Subject: New omnidirectional robot platform, 40 a year

Hello,

We run transport and inspection robots in our customers' factories and laboratories, and we build and maintain the equipment ourselves. We need a low, battery-driven mobile platform that moves in any direction and turns while it travels, without stopping to unwind. Our own arms and racks go on top.

It must carry 400 kg, with the load's centre up to 200 mm above the deck, at 0.8 m/s or more on the level. It climbs 10 % ramps and crosses 5 mm floor joints. If power fails at full speed it must stop within 0.3 m, and it must then hold on the ramp. Please keep it within 950 mm long, 650 mm wide at all times, 400 mm to the deck, and 160 kg.

Our tops bolt on with M8 screws on squares of 320 and 160 mm and a 40 x 210 mm rectangle. Our 48 V docks have two sprung contacts, one above the other, 25 mm apart and centred 323 mm above the floor.

It works indoors at 5 to 40 °C, among people. ISO 3691-4 applies, and people must be detected whichever way it moves. We want 3 hours of driving per charge, a battery change by one technician with a trolley in ten minutes, and 10,000 driving hours before a drive is opened.

We plan 40 a year. Parts and labour should stay below €30,000 each, and all tooling together below €10,000.

Our shop has welding, printers, lathes, a press brake, saws, machining centres, a wood router, a laser and a paint booth. Regular suppliers do forgings, mouldings, circuit boards, extrusions, castings, gears, heat treatment and anodising.

Regards,
Head of Field Equipment

# The design

**What the floor asks**

I allow 135 kg for the platform, so 535 kg rolls, or 5,250 N. Shared evenly, a wheel carries 1,310 N. A stiff frame on a floor joint can rock onto two diagonal wheels, so I size the running gear for 2,620 N on one wheel, plus a side force of 0.3 of that. A 10 % ramp takes 522 N, and rolling resistance at 2 % another 105 N.

Mecanum wheels would give all directions with four plain drives, but their small rollers knock over every joint, and the load sits on few of them. Two steered wheels with castors are cheaper, but castors swing round at each reversal and push the platform off its path. I choose four driven and steered wheels, 180 in diameter and 30 wide, on axes 480 by 430 apart.

**Endless steering without a slip ring**

A motor in each wheel would need a slip ring. A vertical motor above it is too tall: the base plate's top is at 212, and a 150 long motor with some 60 of gearing ends at 422, above the 400 limit. So both motors of a module lie flat and fixed, one above the other, pointing toward mid-length. The lower one turns a hollow steering shaft. The upper one turns a drive shaft inside it, which reaches the axle through bevel gears. No cable crosses a joint. The stack comes to 348 at the deck.

The tyre runs 45 beside the steering axis. Dragged round at that lever, it would need 0.7 x 1,310 N x 0.045 m = 41 N m. A bevel ratio of 2:1 matches the offset of 45 over the radius of 90, so the tyre rolls round the axis while the traction motor stands. The sense is right only with the bevel wheel on the side away from the tyre, which makes the carrier deep. What remains is the tyre's twisting on its footprint, some 15 N m at 2,620 N with a mean arm of 8 mm. It also means that with the drive shaft held, the floor's push has no lever on the steering, so only traction needs brakes.

**Motors, worms and brakes**

One 400 W, 48 V servo motor serves all eight axes: 1.27 N m rated, 2.32 peak, 3,000 rpm. A worm turns the corner and reduces in one stage, where a planetary gearbox would need a bevel stage behind it. With 38 teeth on two starts, steering gets 19:1 and 1.27 x 19 x 0.75 = 18 N m. With 30 teeth, traction gets 15:1 and 30:1 in all: 27.7 N m at the wheel, or 1,230 N from four, against 627 N on the ramp. Speed is 100 rpm, or 0.94 m/s. Centre distances of 63 and 53 let the same worm serve both stages. The bronze wheels are bought finished.

These worms can be driven backwards, so the traction motors have spring-applied brakes of 1 N m. Four give 4 x 30 / 0.09 = 1,330 N before friction helps, a stop in 0.18 m plus the brake's lag. Worm friction may raise this to about 2,050 N, or 3.8 m/s². With the load's centre at its limit, and the platform's own taken at 200, the whole centre is 460 up, and sideways travel tips at 9.81 x 215 / 460 = 4.6 m/s². Slightly off sideways, with the tyres inboard, the limit is 9.81 x √(215² - 45²) / 460 = 4.5. Axes only 380 apart would leave 3.9 there, hardly above the brakes' 3.8. A stronger brake would be wrong.

**The load path**

The gear housings are also the frame's columns, between a 10 mm base plate and an 8 mm deck. With 400 kg on the 40 x 210 mm rectangle, the deck as a plain beam between housings sees about 57 MPa and sags 2.5 mm.

In the worst case 295 N m bends the steering shaft at its lower bearing: 2,620 N at 45, and 787 N at 225. On 40 over a bore of 25 that is 55 MPa. The two 6908 bearings stand 47 apart, and the lower takes about 7.1 kN against a static rating near 10. The axle's weakest section is the start of the wheel's keyseat, at about 160 MPa. Both shafts are 42CrMo4.

**Forty a year, little tooling**

Cast housings would save metal, but their patterns or dies would eat the tooling money. Housings and carriers are therefore milled from 6061 aluminium, with both ends of each housing alike, so that a motor or a cover fits either. Steering housings come in two hands, since only one end takes the home switch. Thin panels are laser-cut 5052. Worms and bevel gears are case-hardened 16MnCr5. The wheel centre, 160 a year, does suit a simple sand pattern: its hollows have 10° draft. The TPU tread is moulded on, locked by a rib and through twelve holes in it.

**Battery, people and wiring**

Lithium would be lighter, but the mass limit doesn't ask for it and the price speaks against it. Four sealed lead blocks, 48 V and 28 Ah, lie in a steel box under the base plate, which keeps the centre of mass low. The tyres sweep a radius of 106 and clear the box's walls by 5 at any steering angle. The box clears the floor by 23; a 10 % crest midway between the axles takes 240 x 0.05 = 12 of that.

Flanges of unequal width run in two rails, so the box goes in one way only. A screw stops it after 165 mm of travel, while its weight is still between the rails. A 12 mm bar between two ears, welded to its outer end, is the handle; without one, fingers would go under some 38 kg of blocks.

Two safety scanners hang upside down at the ends, to look out under the base plate. They, two stop buttons and a radio receiver act on a two-channel circuit with two power relays in series. Four traction motors at their rating take 4 x 400 / 48 / 0.85 = 39 A, hence a 40 A fuse and 4 mm² leads. Electronics and the auxiliary outlet add 5 A, so the computer must hold the drives to 35 A in the long run; the ramp asks for 627 x 0.94 / 0.62 / 48 = 20 A. Each module's amplifiers sit on its inboard face, close to the motors, and share one bus. Two brass strips on the front panel meet the dock, behind diodes so that the battery can't make them live.

**Building and servicing it**

The carrier is closed round its axle, then the shafts go in, then the housings from above. Each worm enters beside its wheel and moves across into mesh. Finished modules go onto dowels on the base plate, followed by wheels, electrics, panels, deck and battery. A wheel comes off with one screw. For a battery change the technician unplugs the lead, takes off two latches, draws the box to its stop by the handle, puts its outer end on the trolley and removes the stop screw.

**Check**

- Payload 400 kg: met for static strength, the deck with 57 MPa against a yield near 240, the axle with 160 against some 750 if quenched and tempered. Fatigue isn't shown: the axle's keyseat and the sharp shoulder before it must be worked out before release. The axle's main bearing has little reserve: (2,620 x 89 + 787 x 90) / 61 = 5.0 kN against a static rating near 6.5.
- Load centre 200 mm above the deck: to be tested. In a sideways emergency stop 3.8 m/s² stands against 4.6, or 4.5 slightly off sideways with the tyres inboard. The 3.8 rests on an assumed worm friction and leaves out 0.2 of rolling resistance, so the sideways stop must still be measured at full load.
- Any direction, without unwinding: met; neither stops nor cables limit the steering.
- Speed: met, 0.94 m/s against 0.8.
- Ramp, driving and holding: met, 1,230 and 1,330 N against 627 and 522 N.
- Stop within 0.3 m: to be tested; before friction helps, 0.18 m plus lag on the level. Down the ramp full speed would take 0.29 m plus lag, so there the drives keep to 0.8 m/s, told by a tilt sensor on the relay board: 0.29 x (0.8 / 0.94)² = 0.21 m plus lag.
- 5 mm joints: to be tested. There is no suspension, so a wheel may lift for a moment.
- Length 822 of 950, deck at 348 of 400: met. Width: met, 641 of 650 over the tyres' sweep.
- Mass: met, 137 of 160 kg; the 2 kg over what I allowed move the wheel loads by 0.4 %.
- M8 patterns and 48 V: met, with squares of 320 and 160, a rectangle of 40 x 210, and four 12 V blocks.
- Dock contacts: the strips match, 25 apart about 323, but lie 11 behind the scanner's front. Whether the docks' contacts reach past it must be asked of the buyer.
- Detection all round: missed in part. Each scanner sees 270°, which leaves a triangle beside the middle of each side, out to 360 from the centre line, and the steering collars cast shadows. Starting off sideways needs a further safeguard: the scanners must move to two opposite corners, outside the collars, where their fields together close the ring. Their brackets have to be worked out within 950 by 650, clear of the tyres' sweep and with the beams passing above the tyres.
- ISO 3691-4: missed while that gap is open. The tyres also swing 56 out past the base plate, where a guard or a scanner field must still protect feet; the rest is to be tested.
- 3 hours: to be tested. On the level, 105 N x 0.94 m/s / 0.62 and some 100 W of electronics make 260 W, and 70 % of 1,344 Wh then lasts 3.6 h. Steering, ramps and the drag of seals and grease aren't in that sum; three hours leave them 54 W.
- Battery change in ten minutes: to be tested.
- 10,000 hours: to be tested; wear of the bronze is the open point.
- Indoor use at 5 to 40 °C: to be tested, above all the amplifiers' heat.
- Cost and tooling: not costed; the parts and labour, and the wheel's pattern and tread mould, have yet to be priced against €30,000 and €10,000. One motor and one worm for eight axes, milled housings and lead blocks serve them.

The whip antenna stands 124 above the deck, so wide tops must leave room for it.

**Blind at the sides**

The model below still has its scanners at the middle of the ends. The move to the corners holds up its release.

design.py (build123d, millimetres) builds the pieces and their assembly, and ends with product, the parts list, where each made piece names the folder of its shop programs. Its other words: bodies: what moves as one, the first standing still; joins: how the copies of a body hold; joints: a tree, each at 0 in the pose drawn; loops: pins that close a linkage; couples: gears, screws, belts and cables; rolls: how it runs on the floor; cables: drawn only; order: each copy with the way it comes from, and how far; show: about six seconds of the product at work; along: threaded on before the wire is fixed; carries: the load of its use; yearly: how many are made in a year; spec: the ratings, loads, sizes and flows of such a product; drives: what moves each axis; tools: tool points with their payload. Part 1 of 4:

FILE: design.py
"""Omnidirectional robot base with four steered drive modules. Its front is at -x, its left side at -y."""

import functools
import math
from typing import NamedTuple

from build123d import *


X, Y, Z = Vector(1, 0, 0), Vector(0, 1, 0), Vector(0, 0, 1)
PITCH = {2.5: 0.45, 3: 0.5, 4: 0.7, 5: 0.8, 6: 1, 8: 1.25}
CLEARANCE = {2.5: 2.9, 3: 3.4, 4: 4.5, 5: 5.5, 6: 6.6}
LEAD_IN = 0.5  # chamfer on spigots, seats and shaft ends
PLAY = 0.04  # comes off each locating spigot
K6, N7 = 0.012, 0.02  # goes onto each journal that grips a bearing; comes off each seat that does
H7 = 0.01  # goes onto each seat that a bearing slides in; only the ring round which the load travels is pressed


class Holes(NamedTuple):
    """A pattern of like holes."""

    name: str
    at: list  # their mouths
    into: Vector
    d: float  # the thread's diameter if tapped
    depth: float  # of the full diameter, or of the thread
    kind: str = "drill"  # or "tap", "ream", "slot" (a dowel's)
    through: bool = False
    counterbore: tuple = ()  # diameter, depth
    countersink: float = 0  # diameter, 90 degrees
    fine: float = 0  # pitch of a fine thread
    along: Vector = X  # the way a slot lies

    @property
    def pitch(self):
        return self.fine or PITCH[self.d]

    @property
    def core(self):
        """The drill that makes it, or that goes before its tap, reamer or end mill."""
        return round(self.d - (self.pitch - 0.01 if self.kind == "tap" else 0.1 * (self.kind != "drill")), 1)


class Bearing(NamedTuple):
    d: float
    outer: float
    width: float


class Key(NamedTuple):
    """DIN 6885 A, with the depths of its seats in shaft and hub."""

    width: float
    height: float
    length: float
    in_shaft: float
    in_hub: float


def pair(x, *rest):
    return [(-x, *rest), (x, *rest)]


def four(x, y, *rest):
    return pair(x, -y, *rest) + pair(x, y, *rest)


def polar(radius, angles):
    return [(radius * math.cos(math.radians(a)), radius * math.sin(math.radians(a))) for a in angles]


# ---------------------------------------------------------------- the robot as a whole
AXIS_X, AXIS_Y = 240, 215  # steering axes
WHEEL_D, WHEEL_W, WHEEL_OFFSET = 180, 30, 45
AXLE_Z = WHEEL_D / 2
# heights above the floor
CARRIER_Z, COLLAR_Z, BASE_Z, HOUSING_Z, SPLIT_Z, LEDGE_Z, STEP_Z, DECK_Z, TOP_Z = 173, 190, 202, 212, 275, 292, 298, 340, 348

# ---------------------------------------------------------------- standard parts in the modules
B6002, B6004, B6005, B6908 = Bearing(15, 32, 9), Bearing(20, 42, 12), Bearing(25, 47, 12), Bearing(40, 62, 12)
NECK_SEAL, WORM_SEAL, AXLE_SEAL = Bearing(45, 62, 7), Bearing(25, 47, 7), Bearing(25, 37, 5)  # DIN 3760 A
STEERING_KEY, TRACTION_KEY, PINION_KEY = Key(8, 7, 25, 4, 3.3), Key(5, 5, 25, 3, 2.3), Key(5, 5, 18, 3, 2.3)
BEVEL_KEY, WHEEL_KEY, MOTOR_KEY = Key(6, 6, 20, 3.5, 2.8), Key(6, 6, 25, 3.5, 2.8), Key(5, 5, 20, 3, 2.3)
SHAFT_CLIP_GROOVE, SHAFT_CLIP_SLOT, SHAFT_CLIP_T = 14.3, 1.1, 1  # DIN 471, 15 x 1
BORE_CLIP_GROOVE, BORE_CLIP_SLOT, BORE_CLIP_T = 49.5, 1.85, 1.75  # DIN 472, 47 x 1.75
NUT_D, NUT_H, NUT_PITCH = 58, 11, 1.5  # slotted lock nut M40 x 1.5
DOWEL_D, DOWEL_L = 4, 12  # ISO 2338
DOWEL_SLOT_W, DOWEL_SLOT_L = DOWEL_D + PLAY, 5
SHIM_T, BEARING_SHIM, STEERING_SHIM = 0.5, (37, 47), (40, 50)  # DIN 988; picked from 0.2 to 0.8 to take out each shaft's end float
O_RING_D, O_RING_CORD, O_RING_SLOT = 44, 2, 2.65
M5_SEAT = (9, 5.2)  # counterbore for ISO 4762 M5
M5_SINK, M6_SINK = 11.2, 13.44  # countersinks for ISO 10642

# ---------------------------------------------------------------- servo motor, 60 frame
MOTOR_W, MOTOR_L, MOTOR_FLANGE, MOTOR_PCD = 60, 150, 7, 70
MOTOR_PILOT, MOTOR_PILOT_H, MOTOR_SHAFT, MOTOR_SHAFT_L = 50, 3, 14, 30
MOTOR_SOCKET_AT, MOTOR_SOCKET_W, MOTOR_SOCKET_H = 128, 33, 12
MOTOR_RPM, MOTOR_RATED, MOTOR_PEAK = 3000, 1.27, 2.32  # N m
BRAKE_TORQUE, BRAKE_WATTS = 1, 6  # N m; the traction motors have a spring-applied brake under their rear cover
MOTOR_HOLES = polar(MOTOR_PCD / 2, (45, 135, 225, 315))

# ---------------------------------------------------------------- worm gears: 19:1 steers, 15:1 drives; one worm serves both
MODULE, PRESSURE_ANGLE, WORM_STARTS, WORM_PITCH_D = 2.5, 20, 2, 29.6
STEERING_TEETH, TRACTION_TEETH, TRACTION_SHIFT = 38, 30, 0.06
# The wheels are bought throated and finished, hobbed for this worm, and touch it along a line: about 125 MPa at rated torque and 170 at peak (DIN 3996).
WHEEL_FACE, BACKLASH, THROAT_DEPTH = 18, 0.15, 0.8
LEAD_ANGLE = math.degrees(math.asin(WORM_STARTS * MODULE / WORM_PITCH_D))
WORM_LEAD = WORM_STARTS * math.pi * MODULE / math.cos(math.radians(LEAD_ANGLE))
WORM_EFFICIENCY, BEVEL_EFFICIENCY = 0.75, 0.97  # hardened and polished steel on bronze in grease, friction 0.05
WORM_D, WORM_ROOT, WORM_ROOT_W, WORM_L = WORM_PITCH_D + 2 * MODULE, WORM_PITCH_D - 2.5 * MODULE, 1.85, 32
STEERING_WORM, TRACTION_WORM = (63, 244), (53, 308)  # centre distance, height above the floor
WORM_NECK_D, WORM_NECK_END, WORM_SHOULDER_D, WORM_SHOULDER = 22, 27, 30, 35
JOURNAL_D, WORM_TAIL, WORM_NOSE = B6005.d + K6, WORM_SHOULDER + B6005.width, 56
WORM_BORE_END, WORM_RELIEF_D, WORM_RELIEF_W = 29, 19.5, 6  # the motor's shaft plugs in; chip room for the broach
WORM_KEYWAY = MOTOR_KEY._replace(width=MOTOR_KEY.width + 0.1)  # the motor's key slides in, also after the quench; 0.04 degrees at the steering axis
# Turned outlines are lists of (diameter, z) or (diameter, z, chamfer).
WORM_OUTSIDE = [
    (JOURNAL_D, -WORM_TAIL, LEAD_IN), (JOURNAL_D, -WORM_SHOULDER), (WORM_SHOULDER_D, -WORM_SHOULDER, LEAD_IN),
    (WORM_SHOULDER_D, -WORM_NECK_END), (WORM_NECK_D, -WORM_NECK_END), (WORM_NECK_D, -WORM_L / 2), (WORM_D, -WORM_L / 2),
    (WORM_D, WORM_L / 2), (WORM_NECK_D, WORM_L / 2), (WORM_NECK_D, WORM_NECK_END), (WORM_SHOULDER_D, WORM_NECK_END),
    (WORM_SHOULDER_D, WORM_SHOULDER, LEAD_IN), (JOURNAL_D, WORM_SHOULDER), (JOURNAL_D, WORM_NOSE, 1)]
WORM_INSIDE = [(MOTOR_SHAFT, WORM_BORE_END), (MOTOR_SHAFT, WORM_NOSE, LEAD_IN)]


def tip_diameter(teeth, shift=0.0):
    """Over a worm wheel's rim, on both sides of its throat."""
    return MODULE * (teeth / math.cos(math.radians(LEAD_ANGLE)) + 2 + 2 * shift) + 2 * THROAT_DEPTH


# ---------------------------------------------------------------- gear housings: x along the worms, +y inboard, both ends alike
HOUSING_HALF, HOUSING_IN, HOUSING_R = 60, 100, 50
TIER_R, TIER_IN, TIER_STEP, TIER_BLEND = 54, 85, 21, 7
STEERING_H, TRACTION_H = SPLIT_Z - HOUSING_Z, DECK_Z - SPLIT_Z
FIN_W, FIN_DEEP, FIN_CUTTER = 3, 2.5, 50  # cooling grooves; they run out with the cutter's radius
STEERING_FINS, TRACTION_FINS = [16 + 8 * k for k in range(5)], [31.5 + 7.5 * k for k in range(4)]
STEERING_FIN_END, TRACTION_FIN_END = -10, 0
LIP_D, LIP_H = 56, 3  # shoulder for the outer rings of the steering bearings
LOWER_BEARING_Z = HOUSING_Z + NECK_SEAL.width
STEERING_SEAT = NECK_SEAL.width + B6908.width
STEERING_ROOM_D, TRACTION_ROOM_D, TRACTION_ROOM_H = 104, 86, 52
# The bearing plate is piloted in the traction housing's bore and screwed up against it.
PLATE_D, PLATE_T, PLATE_BOSS_D, PLATE_BOSS_H, PLATE_SPIGOT_H, PLATE_LIP, PLATE_PCD = 103.5, 8, 72, 5, 4, 4, 94.5
PLATE_SCREWS, PLATE_DOWEL = polar(PLATE_PCD / 2, (0, 180, 270)), polar(PLATE_PCD / 2, [315])[0]
PLATE_Z = SPLIT_Z - PLATE_T - PLATE_BOSS_H
UPPER_BEARING_Z = PLATE_Z + PLATE_LIP
PILOT_RECESS, TUNNEL_D = MOTOR_PILOT_H + 0.2, B6005.outer + H7
COVER_D, COVER_T, COVER_PCD, COVER_SINK, COVER_ROOM_D, COVER_ROOM_H = 62, 5, 55, 5.6, 40, 10
COVER_HOLES = polar(COVER_PCD / 2, (0, 90, 180, 270))
TIE_OUT, TIE_IN, HOUSING_DOWELS = polar(59, (225, 315)), pair(24, 92.5), pair(40, 76)  # join the two housings, from above
SEAT_HOLES, SEAT_DOWELS = pair(44, -14) + pair(44, 20) + pair(35, 92), pair(45, 3)  # module to base plate
DECK_SCREWS, LEDGE_SCREWS = pair(30, 77), pair(35, 92.5)
AMP_Z, AMP_W, AMP_H, AMP_X, AMP_SCREW = 252, 55, 46, 28.5, 23.5
AMP_CASE, AMP_PIN_TOP, AMP_BOARD_Z, SOCKET_H = 11, 18, 20, 8  # its pins stand 6 deep in socket strips under the board
AMP_ROWS = {"power": (-20.5, 8, 3.81, 1.2), "signal": (20.5, 15, 2, 0.5)}  # y, number, pitch and diameter of the pins
AMP_POST_X, AMP_POST_Z = 44, 31
HOME_Y, HOME_Z, HOME_TIP, HOME_L, FLAG_R = 9, 258, 41.3, 45, 34.5  # home switch, set by its nut 1.5 from a screw's head on the worm wheel


def over_dowels(name, first, second):
    """An underside that goes onto two dowels: a reamed hole places it, and a slot in line with both clocks it, whatever their distance"""
    depth = DOWEL_L / 2 + 1
    return [Holes(name, [(*first, 0)], Z, DOWEL_D, depth, "ream"), Holes(f"{name}, slot", [(*second, 0)], Z, DOWEL_SLOT_W, depth, "slot")]


def clocking_slot(name, dowel, z, into):
    """A face that a spigot places: its dowel only clocks it, in a slot that points at the spigot's axis"""
    return Holes(name, [(*dowel, z)], into, DOWEL_SLOT_W, DOWEL_L / 2 + 1, "slot", along=Vector(*dowel).normalized())


def end_holes(worm, underside):
    """Both end faces take either a motor or a cover."""
    y, z = worm[0], worm[1] - underside
    return [Holes(name, [(end * HOUSING_HALF, y + u, z + v) for u, v in pattern], -X * end, d, depth, "tap")
            for end in (1, -1) for name, pattern, d, depth in (("motor screws", MOTOR_HOLES, 4, 11), ("cover screws", COVER_HOLES, 3, 7))]


def steering_housing_holes(hand):
    """hand is the end that takes the motors and the home switch: 1 or -1."""
    amp_z = AMP_Z - HOUSING_Z
    return end_holes(STEERING_WORM, HOUSING_Z) + [
        Holes("seat screws", [(*p, 0) for p in SEAT_HOLES], Z, 6, 12.5, "tap"),
        *over_dowels("seat dowels", *SEAT_DOWELS[::hand]),
        Holes("outer tie screws", [(*p, STEERING_H) for p in TIE_OUT], -Z, 4, 10.5, "tap"),
        Holes("inner tie screws", [(*p, STEERING_H) for p in TIE_IN], -Z, 5, 10.5, "tap"),
        Holes("dowels", [(*p, STEERING_H) for p in HOUSING_DOWELS], -Z, DOWEL_D, DOWEL_L / 2, "ream"),
        Holes("amplifier screws", pair(AMP_X - AMP_SCREW, HOUSING_IN, amp_z) + pair(AMP_X + AMP_SCREW, HOUSING_IN, amp_z), -Y, 3, 7.5, "tap"),
        Holes("board posts", pair(AMP_POST_X, HOUSING_IN, amp_z - AMP_POST_Z), -Y, 3, 7.5, "tap"),
        Holes("home switch", [(hand * HOUSING_HALF, HOME_Y, HOME_Z - HOUSING_Z)], -X * hand, 8, 13, "tap", through=True, fine=1)]


LEDGE_H, STEP_H = LEDGE_Z - SPLIT_Z, STEP_Z - SPLIT_Z
TRACTION_HOUSING_HOLES = end_holes(TRACTION_WORM, SPLIT_Z) + [
    Holes("outer tie screws", [(*p, STEP_H) for p in TIE_OUT], -Z, CLEARANCE[4], STEP_H, through=True, counterbore=(7.5, 7)),
    Holes("plate screws", [(*p, TRACTION_H) for p in PLATE_SCREWS], -Z, CLEARANCE[5], TRACTION_H, through=True, counterbore=M5_SEAT),
    *over_dowels("housing dowels", *HOUSING_DOWELS),
    clocking_slot("plate dowel", PLATE_DOWEL, 0, Z),
    Holes("inner tie screws", [(*p, LEDGE_H) for p in TIE_IN], -Z, CLEARANCE[5], LEDGE_H, through=True, counterbore=M5_SEAT),
    Holes("equipment plate", [(*p, LEDGE_H) for p in LEDGE_SCREWS], -Z, 4, 10, "tap"),
    Holes("deck screws", [(*p, TRACTION_H) for p in DECK_SCREWS], -Z, 6, 14, "tap"),
    Holes("board posts", pair(AMP_POST_X, HOUSING_IN, AMP_Z + AMP_POST_Z - SPLIT_Z), -Y, 3, 7.5, "tap")]

PLATE_H = PLATE_BOSS_H + PLATE_T + PLATE_SPIGOT_H
PLATE_OUTSIDE = [
    (PLATE_BOSS_D, 0, LEAD_IN), (PLATE_BOSS_D, PLATE_BOSS_H), (PLATE_D, PLATE_BOSS_H, LEAD_IN),
    (PLATE_D, PLATE_BOSS_H + PLATE_T, LEAD_IN), (TRACTION_ROOM_D - PLAY, PLATE_BOSS_H + PLATE_T), (TRACTION_ROOM_D - PLAY, PLATE_H, LEAD_IN)]
PLATE_INSIDE = [(LIP_D, 0), (LIP_D, PLATE_LIP), (B6908.outer - N7, PLATE_LIP), (B6908.outer - N7, PLATE_H, LEAD_IN)]
PLATE_HOLES = [
    Holes("screws", [(*p, PLATE_BOSS_H + PLATE_T) for p in PLATE_SCREWS], -Z, 5, PLATE_T, "tap", through=True),
    Holes("dowel", [(*PLATE_DOWEL, PLATE_BOSS_H + PLATE_T)], -Z, DOWEL_D, PLATE_T, "ream")]

COVER_SPIGOT, COVER_GROOVE = HOUSING_HALF - WORM_TAIL - SHIM_T, 6  # the spigot holds the worm's bearing, through a shim
COVER_OUTSIDE = [(COVER_D, -COVER_T, LEAD_IN), (COVER_D, 0), (B6005.outer - PLAY, 0), (B6005.outer - PLAY, COVER_SPIGOT, LEAD_IN)]
COVER_INSIDE = [(COVER_ROOM_D, COVER_SPIGOT - COVER_ROOM_H), (COVER_ROOM_D, COVER_SPIGOT, LEAD_IN)]
COVER_SCREW_HOLES = [Holes("screws", [(*p, -COVER_T) for p in COVER_HOLES], Z, 3.2, COVER_T, through=True, countersink=COVER_SINK)]

# ---------------------------------------------------------------- steering shaft; z = 0 is the collar's underside
COLLAR_D, NECK_D, SPIGOT_D, SPIGOT_L, SHAFT_BORE, COLLAR_PCD = 58, NECK_SEAL.d, 38, 26, 25, 49
NUT_Z = UPPER_BEARING_Z + B6908.width
SHAFT_TOP = NUT_Z + NUT_H + 2 - CARRIER_Z
RELIEF_D, RELIEF_W, RELIEF_AT = 37.7, 3, NUT_Z - 0.5 - CARRIER_Z  # DIN 76 undercut of the M40 thread
STEERING_SHAFT_OUTSIDE = [
    (SPIGOT_D - PLAY, -SPIGOT_L, LEAD_IN), (SPIGOT_D - PLAY, 0), (COLLAR_D, 0, LEAD_IN), (COLLAR_D, COLLAR_Z - CARRIER_Z, LEAD_IN),
    (NECK_D, COLLAR_Z - CARRIER_Z), (NECK_D, LOWER_BEARING_Z - CARRIER_Z, 0.8), (B6908.d, LOWER_BEARING_Z - CARRIER_Z), (B6908.d, SHAFT_TOP, 1)]
SHAFT_SEAT_D, UPPER_SEAT = B6002.outer + H7, B6002.width + 0.15  # the deeper seat gives the drive shaft its end float
STEERING_SHAFT_INSIDE = [
    (SHAFT_SEAT_D, -SPIGOT_L, LEAD_IN), (SHAFT_SEAT_D, B6002.width - SPIGOT_L), (SHAFT_BORE, B6002.width - SPIGOT_L),
    (SHAFT_BORE, SHAFT_TOP - UPPER_SEAT), (SHAFT_SEAT_D, SHAFT_TOP - UPPER_SEAT), (SHAFT_SEAT_D, SHAFT_TOP, LEAD_IN)]
STEERING_KEY_AT = (LOWER_BEARING_Z + B6908.width + UPPER_BEARING_Z) / 2 - CARRIER_Z
COLLAR_SCREWS, COLLAR_DOWEL = polar(COLLAR_PCD / 2, range(0, 360, 60)), (0, -COLLAR_PCD / 2)
STEERING_SHAFT_HOLES = [
    Holes("carrier screws", [(*p, 0) for p in COLLAR_SCREWS], Z, 5, 9.5, "tap"),
    Holes("dowel", [(*COLLAR_DOWEL, 0)], Z, DOWEL_D, DOWEL_L / 2, "ream")]

# worm wheels; z = 0 is the middle of the teeth
STEERING_HUB_D, TRACTION_HUB_D, TRACTION_HUB_TOP, LAND_D = 52, 28, 13, 19  # the land touches only a bearing's inner ring; the keyway opens through it
STEERING_HUB = (LOWER_BEARING_Z + B6908.width - STEERING_WORM[1], UPPER_BEARING_Z - SHIM_T - STEERING_WORM[1])
TRACTION_HUB = (CARRIER_Z + SHAFT_TOP - TRACTION_WORM[1], TRACTION_HUB_TOP)
STEERING_TIP, TRACTION_TIP = tip_diameter(STEERING_TEETH), tip_diameter(TRACTION_TEETH, TRACTION_SHIFT)
STEERING_WHEEL_OUTSIDE = [
    (STEERING_HUB_D, STEERING_HUB[0], LEAD_IN), (STEERING_HUB_D, -WHEEL_FACE / 2), (STEERING_TIP, -WHEEL_FACE / 2),
    (STEERING_TIP, WHEEL_FACE / 2), (STEERING_HUB_D, WHEEL_FACE / 2), (STEERING_HUB_D, STEERING_HUB[1], LEAD_IN)]
STEERING_WHEEL_INSIDE = [(B6908.d, z, LEAD_IN) for z in STEERING_HUB]
TRACTION_WHEEL_OUTSIDE = [
    (LAND_D, TRACTION_HUB[0]), (LAND_D, TRACTION_HUB[0] + 1), (TRACTION_HUB_D, TRACTION_HUB[0] + 1, LEAD_IN), (TRACTION_HUB_D, -WHEEL_FACE / 2),
    (TRACTION_TIP, -WHEEL_FACE / 2), (TRACTION_TIP, WHEEL_FACE / 2), (TRACTION_HUB_D, WHEEL_FACE / 2), (TRACTION_HUB_D, TRACTION_HUB[1], LEAD_IN)]
TRACTION_WHEEL_INSIDE = [(B6002.d, z, LEAD_IN) for z in TRACTION_HUB]
FLAG_HOLES = [Holes("home target", [(0, FLAG_R, WHEEL_FACE / 2)], -Z, 8, WHEEL_FACE, "tap", through=True)]

# ---------------------------------------------------------------- bevel pair 2:1; z = 0 is the common apex
PINION_TEETH, BEVEL_TEETH, BEVEL_FACE, BEVEL_DEDENDUM, BEVEL_BACKLASH = 16, 32, 13, 1.2, 0.15
CONE = MODULE / 2 * math.hypot(PINION_TEETH, BEVEL_TEETH)
PINION_ANGLE = math.degrees(math.atan2(PINION_TEETH, BEVEL_TEETH))
BEVEL_ANGLE = 90 - PINION_ANGLE
PINION_TOE, PINION_HUB_D, PINION_END = 28, 30, CARRIER_Z - SPIGOT_L - AXLE_Z
PINION_RELIEF_D, PINION_RELIEF = 20.4, (38.8, 42.8)  # its keyway ends here, in the hub, and leaves a full rim under the teeth
BEVEL_BORE, BEVEL_DISH, BEVEL_BACK, BEVEL_HUB_D, BEVEL_END = 22, 17, 30, 36, 38
BEVEL_LAND_D, BEVEL_LAND = 27, 1  # touches only the rear bearing's inner ring; the keyway opens through it


def on_cone(angle, rise, along=1.0):
    """Diameter and z of a point that stands rise above the pitch cone at the heel, drawn toward the apex by along."""
    s, c = math.sin(math.radians(angle)), math.cos(math.radians(angle))
    return 2 * along * (CONE * s + rise * c), along * (CONE * c - rise * s)


PINION_TIP, PINION_HEEL = on_cone(PINION_ANGLE, MODULE), on_cone(PINION_ANGLE, -2 * MODULE)
PINION_OUTSIDE = [
    (PINION_TIP[0] * PINION_TOE / PINION_TIP[1], PINION_TOE), PINION_TIP, PINION_HEEL, (PINION_HUB_D, PINION_HEEL[1]),
    (PINION_HUB_D, PINION_END - 1, LEAD_IN), (LAND_D, PINION_END - 1), (LAND_D, PINION_END)]
PINION_INSIDE = [(B6002.d, PINION_TOE, 0.3), (B6002.d, PINION_END, LEAD_IN)]
BEVEL_TOE, BEVEL_HEEL = on_cone(BEVEL_ANGLE, MODULE, 1 - BEVEL_FACE / CONE), on_cone(BEVEL_ANGLE, -2 * MODULE)
BEVEL_DISH_D = BEVEL_TOE[0] - 2 * (BEVEL_DISH - BEVEL_TOE[1]) / math.tan(math.radians(BEVEL_ANGLE))
BEVEL_OUTSIDE = [
    BEVEL_TOE, on_cone(BEVEL_ANGLE, MODULE), BEVEL_HEEL, (BEVEL_HEEL[0], BEVEL_BACK, LEAD_IN), (BEVEL_HUB_D, BEVEL_BACK),
    (BEVEL_HUB_D, BEVEL_END - BEVEL_LAND, LEAD_IN), (BEVEL_LAND_D, BEVEL_END - BEVEL_LAND), (BEVEL_LAND_D, BEVEL_END)]
BEVEL_INSIDE = [BEVEL_TOE, (BEVEL_DISH_D, BEVEL_DISH), (BEVEL_BORE, BEVEL_DISH, LEAD_IN), (BEVEL_BORE, BEVEL_END, LEAD_IN)]

# drive shaft; z = 0 is the wheel's axis
DRIVE_D, DRIVE_OVER = 20, 4  # between the bearings; length beyond pinion and worm wheel
DRIVE_TOP = TRACTION_WORM[1] + TRACTION_HUB_TOP - AXLE_Z
DRIVE_SHOULDERS = (PINION_END + B6002.width, CARRIER_Z + SHAFT_TOP - B6002.width - AXLE_Z)
DRIVE_JOURNAL_D, DRIVE_SEAT_D = B6002.d + K6, B6002.d - PLAY  # the bearings grip; the gears slide on, over their keys
DRIVE_STEPS = (PINION_END + 0.3, DRIVE_SHOULDERS[1] + B6002.width - 0.3)
DRIVE_OUTSIDE = [
    (DRIVE_SEAT_D, PINION_TOE - DRIVE_OVER, LEAD_IN), (DRIVE_SEAT_D, DRIVE_STEPS[0]), (DRIVE_JOURNAL_D, DRIVE_STEPS[0]), (DRIVE_JOURNAL_D, DRIVE_SHOULDERS[0]),
    (DRIVE_D, DRIVE_SHOULDERS[0], LEAD_IN), (DRIVE_D, DRIVE_SHOULDERS[1], LEAD_IN),
    (DRIVE_JOURNAL_D, DRIVE_SHOULDERS[1]), (DRIVE_JOURNAL_D, DRIVE_STEPS[1]), (DRIVE_SEAT_D, DRIVE_STEPS[1]), (DRIVE_SEAT_D, DRIVE_TOP + DRIVE_OVER, LEAD_IN)]
DRIVE_GROOVES = (PINION_TOE - SHAFT_CLIP_SLOT, DRIVE_TOP)
PINION_KEY_AT, TRACTION_KEY_AT = PINION_END - PINION_KEY.length / 2, TRACTION_WORM[1] + sum(TRACTION_HUB) / 2 - AXLE_Z

# ---------------------------------------------------------------- wheel carrier; the origin is where the two axes cross, the wheel is at +y
CARRIER_R, CARRIER_BACK, CARRIER_SEAM, CARRIER_FRONT, CARRIER_EDGE, LID_T = 55, -55, 15, 29, 8, 14
CARRIER_H = CARRIER_Z - LID_T - AXLE_Z
GEAR_ROOM_D, GEAR_ROOM_END, CHIMNEY_W, CHIMNEY_END = 86, -33, 48, -24
BACK_RELIEF_D, BACK_RELIEF = 36, 1  # clears the rear bearing's inner ring
SIDE_SPIGOT, SCOOP_W, SCOOP_Z, SCOOP_END, SCOOP_R = 4, 42, 26, 24, 7  # room for the pinion
AXLE_BEARING_Y, AXLE_SEAT = CARRIER_SEAM - SIDE_SPIGOT, B6005.width + SHIM_T
LID_SCREWS = [(22.5 * k, -48) for k in range(-2, 3)] + pair(45, -24) + pair(45, 0)
LID_SIDE_SCREWS, LID_DOWELS = pair(45, 22), pair(33, -36)
SIDE_SCREWS = polar(49, (210, 270, 330)) + pair(42, 38)
CARRIER_BODY_HOLES = [
    Holes("top plate screws", [(*p, CARRIER_H) for p in LID_SCREWS], -Z, 5, 13.5, "tap"),
    Holes("dowels", [(*p, CARRIER_H) for p in LID_DOWELS], -Z, DOWEL_D, DOWEL_L / 2, "ream"),
    Holes("side plate screws", [(x, CARRIER_SEAM, z) for x, z in SIDE_SCREWS], -Y, 5, 13.5, "tap")]
CARRIER_SIDE_HOLES = [
    Holes("top plate screws", [(*p, CARRIER_H) for p in LID_SIDE_SCREWS], -Z, 5, 13.5, "tap"),
    Holes("screws", [(x, CARRIER_FRONT, z) for x, z in SIDE_SCREWS], -Y, CLEARANCE[5], CARRIER_FRONT - CARRIER_SEAM, through=True, counterbore=M5_SEAT)]
CARRIER_TOP_HOLES = [
    Holes("screws", [(*p, LID_T) for p in LID_SCREWS + LID_SIDE_SCREWS], -Z, CLEARANCE[5], LID_T, through=True, counterbore=M5_SEAT),
    Holes("shaft screws", [(*p, 0) for p in COLLAR_SCREWS], Z, CLEARANCE[5], LID_T, through=True, counterbore=M5_SEAT),
    clocking_slot("shaft dowel", COLLAR_DOWEL, LID_T, -Z),
    *over_dowels("body dowels", *LID_DOWELS)]

# axle and wheel; z runs along the axle toward the wheel
WHEEL_IN, WHEEL_OUT, WHEEL_BORE, AXLE_COLLAR_D = WHEEL_OFFSET - WHEEL_W / 2, WHEEL_OFFSET + WHEEL_W / 2, 20, 30
AXLE_END = WHEEL_OUT - 0.5  # short of the hub's face, so that the washer clamps the wheel
AXLE_OUTSIDE = [
    (B6004.d + K6, -BEVEL_END - B6004.width, LEAD_IN), (B6004.d + K6, 0.3 - BEVEL_END), (BEVEL_BORE, 0.3 - BEVEL_END, 0.3), (BEVEL_BORE, -BEVEL_DISH),
    (AXLE_COLLAR_D, -BEVEL_DISH, LEAD_IN), (AXLE_COLLAR_D, AXLE_BEARING_Y, LEAD_IN), (JOURNAL_D, AXLE_BEARING_Y), (JOURNAL_D, WHEEL_IN, LEAD_IN),
    (WHEEL_BORE, WHEEL_IN), (WHEEL_BORE, AXLE_END, LEAD_IN)]
AXLE_HOLES = [Holes("wheel screw", [(0, 0, AXLE_END)], -Z, 6, 17, "tap")]
BEVEL_KEY_AT = -(BEVEL_END + BEVEL_DISH) / 2 + 0.2
RIM_D, RIM_INNER_D, HUB_D, DISH_DEEP, DISH_R, DISH_DRAFT, CROWN = 150, 130, 62, 10, 4, 10, 3
# A rib on the rim locks the tread sideways, and the tread runs through holes in the rib, so that it can't creep round
RIB_D, RIB_W, ANCHOR_D, ANCHOR_PCD, ANCHORS = 165, 22, 4, 156, 12
CENTRE_OUTSIDE = [(RIM_D, -WHEEL_W / 2), (RIM_D, -RIB_W / 2), (RIB_D, -RIB_W / 2, 1.5), (RIB_D, RIB_W / 2, 1.5), (RIM_D, RIB_W / 2), (RIM_D, WHEEL_W / 2)]
CENTRE_INSIDE = [(WHEEL_BORE, -WHEEL_W / 2, LEAD_IN), (WHEEL_BORE, WHEEL_W / 2, LEAD_IN)]
ANCHOR_HOLES = [Holes("anchors", [(*p, RIB_W / 2) for p in polar(ANCHOR_PCD / 2, range(0, 360, 360 // ANCHORS))], -Z, ANCHOR_D, RIB_W, through=True)]
WASHER_D, WASHER_T = 32, 4.5
WASHER_OUTSIDE = [(WASHER_D, 0), (WASHER_D, WASHER_T, LEAD_IN)]
WASHER_INSIDE = [(CLEARANCE[6], 0), (CLEARANCE[6], WASHER_T, (M6_SINK - CLEARANCE[6]) / 2)]

# amplifier board and its guard; z = 0 is the face toward the housing
BOARD_T = 1.6
AMP_BOARD_W, AMP_BOARD_H, AMP_POSTS = 128, 78, four(AMP_POST_X, AMP_POST_Z)
AMP_BOARD_X = 8  # its middle; the end with the sockets stands out from under the guard
GUARD_W, GUARD_H, GUARD_T, GUARD_LIP, GUARD_POST = 114, 72, 1.5, 7.5, 20

# ---------------------------------------------------------------- body
END_X, END_T, END_HALF = AXIS_X + HOUSING_HALF, 5, 143  # inner face, thickness and half width of the end panels
SIDE_Y, SIDE_T, SIDE_HALF, SIDE_HALF_TOP = 253, 3, 187, 200  # inner face, thickness and half lengths of the side panels
BASE_T, DECK_T, PANEL_H = HOUSING_Z - BASE_Z, TOP_Z - DECK_Z, DECK_Z - BASE_Z
BASE_HALF, NECK_SLOT = 265, 60
WINDOW_X, WINDOW_L, WINDOW_W = -268, 26, 77
LCD_ROOM, LCD_ROOM_R = (44, 102, 5), 6  # under the window
RAIL_W, TOP_RAIL_L, BOTTOM_RAIL_L, RAIL_SCREW_UP, RAIL_SCREWS_X = 22, 366, 276, 15, (-130, 0, 130)  # carry the side panels
TOP_RAIL_FIX, BOTTOM_RAIL_FIX, RAIL_FIX_Y = (-175, 175), (-100, 100), 237
SCANNER_X, SCANNER_R, SCANNER_SCREWS, SCANNER_LEAD_Z = 360, 51, pair(36.5, 222) + pair(36.5, 260), 282
STOP_Z, KEY_Y, KEY_Z, SWITCH_HOLE = 297, -78, 318, 22.3  # IEC 60947-5-1 panel hole
SHIELD_Y, SHIELD_W, SHIELD_H, SHIELD_DROP = -9, 158.75, 44.45, 2.24  # ATX aperture; it begins so far under the computer board
SHIELD_X, SHIELD_T = END_X + 2, 1.5  # the shield's face
SHIELD_ROOM, SHIELD_ROOM_X = (8, 168, 2.6), END_X - 1  # takes the shield's top edge, under the deck
BLOCK_L, BLOCK_W, BLOCK_H, BLOCK_Z = 95, 80, 50, 323  # charging contact block
STRIP_L, STRIP_H, STRIP_T, STRIP_R, STRIP_Z, STRIP_SCREW, STRIP_PLAY = 72, 17, 10, 1.6, 12.5, (18, 8.5), 0.2
BLOCK_ROOM, BLOCK_ROOM_R, BLOCK_SCREWS, BLOCK_LEAD_Z = (54, 36, 45), 7, pair(33.5, -15) + pair(33.5, 0), 318
ANTENNA_X, ANTENNA_OUT, ANTENNA_Z, ANTENNA_TOP, COAX_Z = -87, 25, 328, 472, 292
BRACKET_W, BRACKET_L, BRACKET_H, BRACKET_T, BRACKET_HOLE, BRACKET_SCREWS = 24, 36, 20, 2, 9.7, pair(6.5, -13)
GLAND_AT, EARTH_AT = (-150, -234), (-175, 5)

# battery box, four blocks on their sides
BOX_HALF, BOX_LEFT, BOX_RIGHT, BOX_Z, BOX_T, BOX_GAP = 129, -196, 231, 23, 2, 0.5
HANDLE_HALF, HANDLE_OUT, HANDLE_UP, HANDLE_D, HANDLE_EAR = 60, 41, 127, 12, (4, 50, 40)  # a bar between two ears, on the box's outer end
# Its flanges run in two rails, from the right. They differ in width, so that the box can't go in the wrong way round
BOX_FLANGES, SLIDE_WIDTHS = {-1: 10, 1: 17}, {-1: 25, 1: 30}  # front, rear
FLANGE_START, FLANGE_TAPER = -180, (4, 10)  # its leading end, which stops at the rebate's blind end
SLIDE_H, SLIDE_X, REBATE_H, REBATE_PLAY, REBATE_R = 10, 131.5, 3.5, 1.5, 5
FLARE, FLARE_L = 4, 25  # the rebate's mouth opens downward and sideways
SLIDE_L, SLIDE_MID = BOX_RIGHT - BOX_LEFT - 2 * BOX_T, (BOX_LEFT + BOX_RIGHT) / 2
REBATES = {side: BOX_HALF + flange + REBATE_PLAY - SLIDE_X for side, flange in BOX_FLANGES.items()}
SLIDE_SCREWS, SLIDE_FIX = {-1: 19, 1: 25}, (-160, -80, 80, 160)
# A screw through the rear rail runs in a notch of the flange, and stops the box while its weight is still between the rails.
# It is taken out once the outer end rests on a trolley or is carried.
PULL_STOP, PULL_NOTCH = (144, 190), (23, 196)
FLANGE_Z = BASE_Z - REBATE_H
BOX_H, BOX_END_H = FLANGE_Z + BOX_T - BOX_Z, 174
LATCH_W, LATCH_H, LATCH_T, LATCH_DROP = 24, 16, 3, 0.3
LATCH_HOLES = [Holes("screw", [(0, 0, LATCH_T / 2)], -Z, CLEARANCE[4], LATCH_T, through=True)]
CELL = (125, 175, 166)  # 12 V 28 Ah
FLOOR_PAD_T, SPACER_T, DIVIDER_L = 3, 25, 160  # closed-cell foam, 50 kPa at a quarter's squeeze
DIVIDER_GAP, SPACER_GAP = 2 * (BOX_HALF - BOX_T - CELL[0]), (SLIDE_L - 2 * CELL[1]) / 2  # one gap for the isolator, one for the posts
DIVIDER_T, SPACER_W = 6, 42  # as cut; squeezed into their gaps, they wedge the blocks
PLUG_X, PLUG_Z, PLUG_EARS, PLUG_OUT, ISOLATOR_X, ISOLATOR_EARS = 52, 170, 15, 14, 103, 17
FUSE_Y, FUSE_Z, FUSE_EARS, FUSE_BODY = -176, 160, 24, (16, 34, 30)  # through the front wall, round the corner from the socket

# electrics
SHELF_L, SHELF_W, SHELF_T, SHELF_X = 176, 258, 2, 211  # equipment plates on the housings' ledges
PC_SIDE, PC_AT, PC_POST = 170, (3.5, SHIELD_Y + 8.24), 6  # measured on its plate
PC_Z = LEDGE_Z + SHELF_T + PC_POST
# Mini-ITX holes C, F, H and J, from the sockets' edge and the slot's edge
PC_HOLES = [(PC_SIDE / 2 - back, PC_SIDE / 2 - side) for back, side in ((10.16, 6.35), (33.02, 163.83), (165.1, 6.35), (165.1, 163.83))]
LCD_W, LCD_H, LCD_HOLES, LCD_POST = 98, 60, four(27.5, 46.5), 40
RECEIVER_AT, RECEIVER, RECEIVER_EARS = (-30, -60), (70, 44, 24), 41
SAFETY_AT, SAFETY = (-30, 56), (70, 70, 22.5)  # the safety controller has the receiver's ears
SHUNT_AT, SHUNT, SHUNT_EARS = (235, 0), (80, 50, 35), 31  # takes the braking energy while the battery is cut off
PRECHARGE_AT, PRECHARGE, PRECHARGE_EARS = (0, 110), (16, 28, 15), 20
PRECHARGE_RELAY_AT, PRECHARGE_RELAY, PRECHARGE_RELAY_EARS = (0, 205), (30, 20, 24), 26  # opens the resistor's path at every stop
RELAY_BOARD_AT, RELAY_BOARD_L, RELAY_BOARD_W, RELAY_BOARD_POST = (-105, 0), 130, 100, 10
RELAY_BOARD_HOLES = four(RELAY_BOARD_L / 2 - 5, RELAY_BOARD_W / 2 - 5) + [(-20, -30), (-20, 30), (45, -20)]
RELAYS_AT, RELAY, RELAY_EARS, RELAY_POST = [(55, -36), (55, 36)], (36, 44, 46), 28, 12
CONVERTER_AT, CONVERTER, CONVERTER_EARS = (130, 0), (80, 84, 32), 48
DIN_L, DIN_SCREWS, TERMINALS, TERMINAL_W = 140, (-64, 64), 14, 8.2  # EN 60715 rail, 35 x 7.5

MODULES = {  # steering axis, turn of the housings, the end that takes the motors, where the wheel stands in degrees from +y
    "front left": ((-AXIS_X, -AXIS_Y), 0, 1, -9),
    "rear left": ((AXIS_X, -AXIS_Y), 0, -1, 230),
    "rear right": ((AXIS_X, AXIS_Y), 180, 1, 90),
    "front right": ((-AXIS_X, AXIS_Y), 180, -1, -90)}


def on_modules(points, z):
    """The same points of all four modules, in the robot's frame."""
    return [(x + u * (-1 if turn else 1), y + v * (-1 if turn else 1), z) for (x, y), turn, _, _ in MODULES.values() for u, v in points]


def about(centre, points, *z):
    return [(centre[0] + u, centre[1] + v, *z) for u, v in points]


BASE_HOLES = [
    Holes("module screws", on_modules(SEAT_HOLES, 0), Z, CLEARANCE[6], BASE_T, through=True, countersink=M6_SINK),
    Holes("panel rails", [(x, y, 0) for x in BOTTOM_RAIL_FIX for y in (-RAIL_FIX_Y, RAIL_FIX_Y)], Z, CLEARANCE[5], BASE_T, through=True, countersink=M5_SINK),
    Holes("module dowels", on_modules(SEAT_DOWELS, BASE_T), -Z, DOWEL_D, DOWEL_L / 2, "ream"),
    Holes("battery rails", [(side * (SLIDE_X + x), SLIDE_MID + y, 0) for side, x in SLIDE_SCREWS.items() for y in SLIDE_FIX], Z, 5, BASE_T, "tap", through=True),
    Holes("battery stop", [(*PULL_STOP, 0)], Z, CLEARANCE[4], BASE_T, through=True),
    Holes("antistatic lead", [(*EARTH_AT, 0)], Z, 4, BASE_T, "tap", through=True),
    Holes("gland", [(*GLAND_AT, 0)], Z, 16, BASE_T, "tap", through=True, fine=1.5),
    Holes("relay board", about(RELAY_BOARD_AT, RELAY_BOARD_HOLES, BASE_T), -Z, 3, BASE_T, "tap", through=True),
    Holes("relays", [p for at in RELAYS_AT for p in about(at, [(0, -RELAY_EARS), (0, RELAY_EARS)], BASE_T)], -Z, 4, BASE_T, "tap", through=True),
    Holes("converter", about(CONVERTER_AT, four(30, CONVERTER_EARS), BASE_T), -Z, 4, BASE_T, "tap", through=True),
    Holes("resistors", [p for centre, ears in ((SHUNT_AT, SHUNT_EARS), (PRECHARGE_AT, PRECHARGE_EARS)) for p in about(centre, [(0, -ears), (0, ears)], BASE_T)],
          -Z, 4, BASE_T, "tap", through=True),
    Holes("precharge relay", about(PRECHARGE_RELAY_AT, pair(PRECHARGE_RELAY_EARS, 0), BASE_T), -Z, 4, BASE_T, "tap", through=True),
    Holes("DIN rail", [(0, y, BASE_T) for y in DIN_SCREWS], -Z, 4, BASE_T, "tap", through=True)]
DECK_HOLES = [
    Holes("module screws", on_modules(DECK_SCREWS, DECK_T), -Z, CLEARANCE[6], DECK_T, through=True, countersink=M6_SINK),
    Holes("panel rails", four(TOP_RAIL_FIX[1], RAIL_FIX_Y, DECK_T), -Z, CLEARANCE[4], DECK_T, through=True, counterbore=(8, 4.5)),
    Holes("payload", four(160, 160, DECK_T) + four(80, 80, DECK_T) + four(20, 105, DECK_T), -Z, 8, DECK_T, "tap", through=True)]


def rail_holes(fixings, d):
    """A rail lies along x; its face z = 0 is screwed to a plate and y = 0 carries the panel."""
    return [Holes("plate screws", [(x, SIDE_Y - RAIL_FIX_Y, 0) for x in fixings], Z, d, 14, "tap"),
            Holes("panel screws", [(x, 0, RAIL_SCREW_UP) for x in RAIL_SCREWS_X], Y, 5, 12, "tap")]


TOP_RAIL_HOLES, BOTTOM_RAIL_HOLES = rail_holes(TOP_RAIL_FIX, 4), rail_holes(BOTTOM_RAIL_FIX, 5)


def slide_holes(side):
    """side is -1 for the front rail and 1 for the rear one."""
    x = side * SLIDE_SCREWS[side]
    stop = Holes("stop screw", [(PULL_STOP[0] - SLIDE_X, PULL_STOP[1] - SLIDE_MID, -SLIDE_H)], Z, 4, SLIDE_H - REBATE_H, "tap", through=True)
    return [Holes("base screws", [(x, y, -SLIDE_H) for y in SLIDE_FIX], Z, CLEARANCE[5], SLIDE_H, through=True),
            Holes("latch screw", [(x, SLIDE_L / 2, -SLIDE_H / 2)], -Y, 4, 10, "tap")] + [stop] * (side > 0)


# Panels lie flat: x as seen from outside, y up from the base plate's underside, z outward.
SIDE_PANEL_SCREWS = [(x, z - BASE_Z) for x in RAIL_SCREWS_X for z in (HOUSING_Z + RAIL_SCREW_UP, DECK_Z - RAIL_SCREW_UP)]
ANTENNA_HOLES = [
    Holes("bracket screws", about((-ANTENNA_X, ANTENNA_Z - BASE_Z), BRACKET_SCREWS, SIDE_T), -Z, 3, SIDE_T, "tap", through=True)]
LEAD_HOLE = 12  # for a grommet, or for a scanner's own gland
END_PANEL_SCREWS = [p for y, z in (STEERING_WORM, TRACTION_WORM) for u, v in MOTOR_HOLES if u > 0 for p in pair(AXIS_Y - y - u, z + v - BASE_Z)]
END_PANEL_HOLES = [
    Holes("housing screws", [(*p, END_T) for p in END_PANEL_SCREWS], -Z, CLEARANCE[4], END_T, through=True),
    Holes("scanner screws", [(x, z - BASE_Z, END_T) for x, z in SCANNER_SCREWS], -Z, CLEARANCE[5], END_T, through=True)]
FRONT_PANEL_HOLES = END_PANEL_HOLES + [
    Holes("block screws", about((0, BLOCK_Z - BASE_Z), BLOCK_SCREWS, END_T), -Z, CLEARANCE[4], END_T, through=True)]

# The contact block stands on the front panel: x across, y up, z outward.
STRIP_SCREWS = four(*STRIP_SCREW)
# The strips' screws clamp through metal sleeves as long as the wall is thick, so that the acetal's creep can't slacken them
SLEEVE_D, SLEEVE_BORE, BLOCK_WALL = 8, 4.3, 10
SLEEVE_WASHER_D, SLEEVE_WASHER_T = 12, 1  # ISO 7093 M4
LUG_Y, LUG_WAY, LUG_T, LUG_OUT, LUG_H = 9.5, 15, 1, 5.5, 14  # each lead's lug lies on the brass itself, under a screw of its own
BLOCK_HOLES = [
    Holes("panel screws", [(*p, 0) for p in BLOCK_SCREWS], Z, 4, 13, "tap"),
    Holes("strip screws", [(*p, BLOCK_ROOM[2]) for p in STRIP_SCREWS], Z, SLEEVE_D + 0.2, BLOCK_L - STRIP_T - BLOCK_ROOM[2], through=True,
          counterbore=(SLEEVE_WASHER_D + 1, BLOCK_L - STRIP_T - BLOCK_WALL - BLOCK_ROOM[2])),
    Holes("lugs", [(0, side * LUG_Y, BLOCK_ROOM[2]) for side in (1, -1)], Z, LUG_WAY, BLOCK_L - STRIP_T - BLOCK_ROOM[2], through=True)]
STRIP_HOLES = [Holes("screws", pair(STRIP_SCREW[0], STRIP_SCREW[1] - STRIP_Z, 0) + [(0, LUG_Y - STRIP_Z, 0)], Z, 4, 6.2, "tap")]

# An equipment plate has its +x end at the end panel.
SHELF_FIX = [(AXIS_X + u - SHELF_X, side * (AXIS_Y - v)) for u, v in LEDGE_SCREWS for side in (1, -1)]
SHELF_PC, SHELF_LCD = about(PC_AT, PC_HOLES), about((-WINDOW_X - SHELF_X, 0), LCD_HOLES)
SHELF_EARS, SHELF_SLOT = [p for centre in (RECEIVER_AT, SAFETY_AT) for p in about(centre, pair(RECEIVER_EARS, 0))], (60, 30)
CLINCH_HOLE = 4.2  # for self-clinching M3 nuts and standoffs

# Sockets on the boards: x, y of the mouth and its height over the laminate.
AMP_EDGE = AMP_BOARD_X + AMP_BOARD_W / 2
AMP_SOCKETS = {  # all open toward +x, the motors' end; those beside the middle come in pairs
    "supply": (AMP_EDGE, 0, 4), "motor": (AMP_EDGE, 16.7, 3), "bus": (AMP_EDGE, 31.6, 2.5), "encoder": (10, 11, 2.5), "brake": (-14, 0, 2.5), "home": (-36, 0, 2.5)}
RELAY_SOCKETS = {  # all open upward; no plug fits a socket of another job
    "logic supply": (56, -29, 12), "battery": (56, -9, 16), "charging": (56, 8, 11), "auxiliary": (56, 27, 11),
    "bus": (-46, -42, 7), "key": (-12.5, -42, 6), "rear scanner": (7.5, -42, 7), "left stop": (26.5, -42, 7), "relay 1": (44.5, -42, 7),
    "front scanner": (-43, 42, 7), "computer": (-10, 42, 7), "radio": (17, 42, 7), "right stop": (22, 34, 7), "relay 2": (43, 42, 7),
    "display": (-10, 0, 7), "safety": (-6, 11, 7)}


# ================================================================ shared features
def dowel_slot(h):
    with BuildSketch(Plane(h.at[0], x_dir=h.along, z_dir=h.into)) as sketch:
        SlotOverall(DOWEL_SLOT_L, h.d)
    return sketch.sketch

def drill(patterns):
    """Sinks hole patterns into the part that is being built."""
    down = (Align.CENTER, Align.CENTER, Align.MAX)
    for h in patterns:
        if h.kind == "slot":
            extrude(dowel_slot(h), h.depth, mode=Mode.SUBTRACT)
        with Locations(*(Plane(p, z_dir=-h.into) for p in h.at)):
            if h.kind != "slot":
                Cylinder(h.d / 2, h.depth, align=down, mode=Mode.SUBTRACT)
            if h.kind == "tap" and not h.through:
                Cylinder(h.core / 2, h.depth + 2 * h.pitch, align=down, mode=Mode.SUBTRACT)
            if h.kind in ("ream", "slot"):
                Cylinder(h.core / 2, h.depth + 1, align=down, mode=Mode.SUBTRACT)
            if h.counterbore:
                Cylinder(h.counterbore[0] / 2, h.counterbore[1], align=down, mode=Mode.SUBTRACT)
            if h.countersink:
                Cone(h.d / 2, h.countersink / 2, (h.countersink - h.d) / 2, align=down, mode=Mode.SUBTRACT)


def chamfered(outside, inside=()):
    """The outside and the bore of a turned piece as (radius, z), with their chamfers cut."""
    bore = list(inside) or [(0, outside[0][1])]
    if bore[0][1] > outside[0][1]:
        bore = [(0, outside[0][1]), (0, bore[0][1]), *bore]
    if bore[-1][1] < outside[-1][1]:
        bore = [*bore, (0, outside[-1][1])]
    loop = [*outside, *bore[::-1]]
    spots = [Vector(p[0] / 2, p[1]) for p in loop]
    corners = [[spots[k]] if len(p) < 3 else [spots[k] + (spots[n % len(loop)] - spots[k]).normalized() * p[2] for n in (k - 1, k + 1)] for k, p in enumerate(loop)]
    return [[(v.X, v.Y) for corner in side for v in corner] for side in (corners[:len(outside)], corners[len(outside):])]


def outline(points, plane=Plane.XZ):
    with BuildSketch(plane) as sketch:
        with BuildLine():
            Polyline(*[p for p, q in zip(points, [*points[1:], points[0]]) if math.dist(p, q) > 1e-6], close=True)
        make_face()
    return sketch.sketch


def turned(outside, inside=()):
    """Half section of a turned piece, to be revolved about z."""
    return outline([p for side in chamfered(outside, inside) for p in side])


def ring(inner, outer, z0, z1):
    return outline([(inner / 2, z0), (outer / 2, z0), (outer / 2, z1), (inner / 2, z1)])


def bore(plane, d, depth, lead_in=0.0):
    """Sinks a round pocket from plane into the part that is being built."""
    down = (Align.CENTER, Align.CENTER, Align.MAX)
    with Locations(plane):
        Cylinder(d / 2, depth, align=down, mode=Mode.SUBTRACT)
        if lead_in:
            Cone(d / 2, d / 2 + lead_in, lead_in, align=down, mode=Mode.SUBTRACT)


def key_seat(key, shaft_d, at):
    """Floor of a closed keyseat on the +x side of a shaft."""
    with BuildSketch(Plane.YZ.offset(shaft_d / 2 - key.in_shaft)) as sketch:
        with Locations((0, at)):
            SlotOverall(key.length, key.width, rotation=90)
    return sketch.sketch


def keyway(key, bore_d, z0, z1):
    """Broaches a keyway on the +x side of the bore of the part that is being built."""
    with Locations((0, 0, z0)):
        Box(bore_d / 2 + key.in_hub, key.width, z1 - z0, align=(Align.MIN, Align.CENTER, Align.MIN), mode=Mode.SUBTRACT)


def involute(angle):
    return math.tan(angle) - angle


def half_space(radius, pitch_radius, width, pressure):
    """Half the angle of a tooth space at radius; width is the space on the pitch circle."""
    base = pitch_radius * math.cos(pressure)
    return width / 2 / pitch_radius + involute(math.acos(min(base / radius, 1))) - involute(pressure)


def worm_trace(teeth, distance, z, side, radii):
    """At each of radii, the angle of the flank that one side of the worm's thread generates at height z, from the middle of the space."""
    rolling, lead, flank = teeth * WORM_LEAD / WORM_STARTS / math.tau, WORM_LEAD / math.tau, math.tan(math.radians(PRESSURE_ANGLE))
    foot = (WORM_LEAD / WORM_STARTS - WORM_ROOT_W + BACKLASH) / 2  # half the thread's width at its root
    deepest, trace = math.sqrt((WORM_D / 2 + MODULE / 4) ** 2 - z ** 2), []
    for k in range(81):
        reach = deepest - k * MODULE / 30
        r, x = math.hypot(reach, z), distance - reach
        along = side * (foot - (r - WORM_ROOT / 2) * flank) + lead * math.atan2(z, reach)
        y = (rolling - x) / (side * flank * reach / r + lead * z / r ** 2)  # where the flank's normal meets the pitch point
        trace += [(x, along / rolling)] * (k == 0) + [(math.hypot(x, y), math.atan2(y, x) - (y - along) / rolling)]
    between = lambda r: next(a + (b - a) * (r - p) / (q - p) for (p, a), (q, b) in zip(trace, trace[1:]) if q >= r)
    return [between(r) for r in radii]


def throated_section(teeth, distance, tip, z):
    """A worm wheel's teeth at height z; at z = 0 a tooth stands on +x."""
    root = distance - math.sqrt((WORM_D / 2 + MODULE / 4) ** 2 - z ** 2)
    radii = [root + (tip - root) * k / 5 for k in range(6)]
    spot = lambda r, a: (r * math.cos(a), r * math.sin(a))
    angles = {side: worm_trace(teeth, distance, z, side, radii) for side in (1, -1)}
    flank = lambda middle, side: [spot(r, middle + a) for r, a in zip(radii, angles[side])]
    step = 2 * math.pi / teeth
    with BuildSketch(Plane.XY.offset(z)) as sketch:
        with BuildLine():
            for k in range(teeth):
                middle = (k + 0.5) * step
                falling, rising = flank(middle, -1), flank(middle, 1)
                Spline(*falling[::-1])
                Line(falling[0], rising[0])
                Spline(*rising)
                ThreePointArc(rising[-1], spot(tip, middle + (step + angles[1][-1] + angles[-1][-1]) / 2), flank(middle + step, -1)[-1])
        make_face()
    return sketch.sketch


def bevel_flank(teeth, angle, steps=6):
    """One flank of the tooth space on +x, on the heel's back cone, from the root to beyond the tip, as (x, y, z)."""
    pitch = CONE * math.tan(math.radians(angle))
    points = []
    for k in range(steps + 1):
        rise = MODULE * (-BEVEL_DEDENDUM + (BEVEL_DEDENDUM + 1.3) * k / steps)
        turn = half_space(pitch + rise, pitch, math.pi * MODULE / 2 + BEVEL_BACKLASH, math.radians(PRESSURE_ANGLE)) * pitch / (MODULE * teeth / 2)
        d, z = on_cone(angle, rise)
        points.append(Vector(d / 2 * math.cos(turn), d / 2 * math.sin(turn), z))
    return points


def bevel_space(teeth, angle):
    """A tooth space of a straight bevel gear: every line of it runs to the apex."""
    axis = Vector(math.sin(math.radians(angle)), 0, math.cos(math.radians(angle)))
    with BuildPart() as space:
        for along in (0.6, 1.1):
            plane = Plane(axis * CONE * along, x_dir=Y, z_dir=axis)
            right = [plane.to_local_coords(p * (CONE * along / p.dot(axis))) for p in bevel_flank(teeth, angle)]
            right, left = [(p.X, p.Y) for p in right], [(-p.X, p.Y) for p in right]
            with BuildSketch(plane):
                with BuildLine():
                    Spline(*right)
                    Line(right[-1], left[-1])
                    Spline(*left[::-1])
                    Line(left[0], right[0])
                make_face()
        loft(ruled=True)
    return space.part


# ================================================================ gear housings
def housing_outline(inboard=HOUSING_IN, inset=0.0):
    with BuildSketch() as sketch:
        with Locations((0, inset - HOUSING_HALF)):
            Rectangle(2 * (HOUSING_HALF - inset), HOUSING_HALF - inset + inboard, align=(Align.CENTER, Align.MIN))
        fillet(sketch.vertices().group_by(Axis.Y)[0], HOUSING_R - inset)
    return sketch.sketch


def tier_outline():
    """The upper tier: round outboard, as long as the housing where the worm lies."""
    with BuildSketch() as sketch:
        Circle(TIER_R)
        Rectangle(2 * TIER_R, TIER_IN, align=(Align.CENTER, Align.MIN))
        with Locations((0, TIER_STEP)):
            Rectangle(2 * (TIER_R + 2 * TIER_BLEND), TIER_IN - TIER_STEP, align=(Align.CENTER, Align.MIN))
        fillet([v for v in sketch.vertices() if abs(v.Y - TIER_STEP) < 0.01 and abs(v.X) < HOUSING_HALF], TIER_BLEND)
        Rectangle(2 * HOUSING_HALF, 2 * HOUSING_IN, mode=Mode.INTERSECT)
    return sketch.sketch


def fin_groove(half, corner, end, z):
    """What the side cutter sweeps on its way round the outboard side, from y = end on one end face to the other."""
    with BuildSketch(Plane.XY.offset(z - FIN_W / 2)) as sketch:
        with Locations((0, end)):
            Rectangle(2 * half + FIN_CUTTER, half + FIN_CUTTER, align=(Align.CENTER, Align.MAX))
        with Locations(*pair(half - corner, end)):
            Circle(corner - FIN_DEEP, mode=Mode.SUBTRACT)
        if half > corner:
            with Locations((0, end)):
                Rectangle(2 * (half - corner), 2 * (corner - FIN_DEEP), mode=Mode.SUBTRACT)
        with Locations(*pair(half - FIN_DEEP + FIN_CUTTER / 2, end)):
            Circle(FIN_CUTTER / 2)
    return sketch.sketch


def worm_tunnel(worm, underside):
    """Through bore for the 6005 bearings, with a recess for the motor's pilot and a DIN 472 groove at each end."""
    for end in (1, -1):
        face = Plane((end * HOUSING_HALF, worm[0], worm[1] - underside), z_dir=X * end)
        bore(face, TUNNEL_D, HOUSING_HALF)
        bore(face, MOTOR_PILOT, PILOT_RECESS, 0.3)
        bore(face.offset(-PILOT_RECESS), TUNNEL_D, LEAD_IN, LEAD_IN)
        bore(face.offset(WORM_TAIL + BORE_CLIP_SLOT - HOUSING_HALF), BORE_CLIP_GROOVE, BORE_CLIP_SLOT)


@functools.cache
def steering_housing(hand):
    top, underside = Plane.XY.offset(STEERING_H), Plane((0, 0, 0), z_dir=-Z)
    with BuildPart() as housing:
        extrude(housing_outline(), STEERING_H)
        for z in STEERING_FINS:
            extrude(fin_groove(HOUSING_HALF, HOUSING_R, STEERING_FIN_END, z), FIN_W, mode=Mode.SUBTRACT)
        bore(top, STEERING_ROOM_D, STEERING_H - STEERING_SEAT - LIP_H, 0.3)
        bore(top, LIP_D, STEERING_H)
        bore(underside, B6908.outer, STEERING_SEAT, LEAD_IN)
        worm_tunnel(STEERING_WORM, HOUSING_Z)
        drill(steering_housing_holes(hand))
    return housing.part


def make_steering_housing_a():
    return steering_housing(1)


def make_steering_housing_b():
    return mirror(steering_housing(1), Plane.YZ)
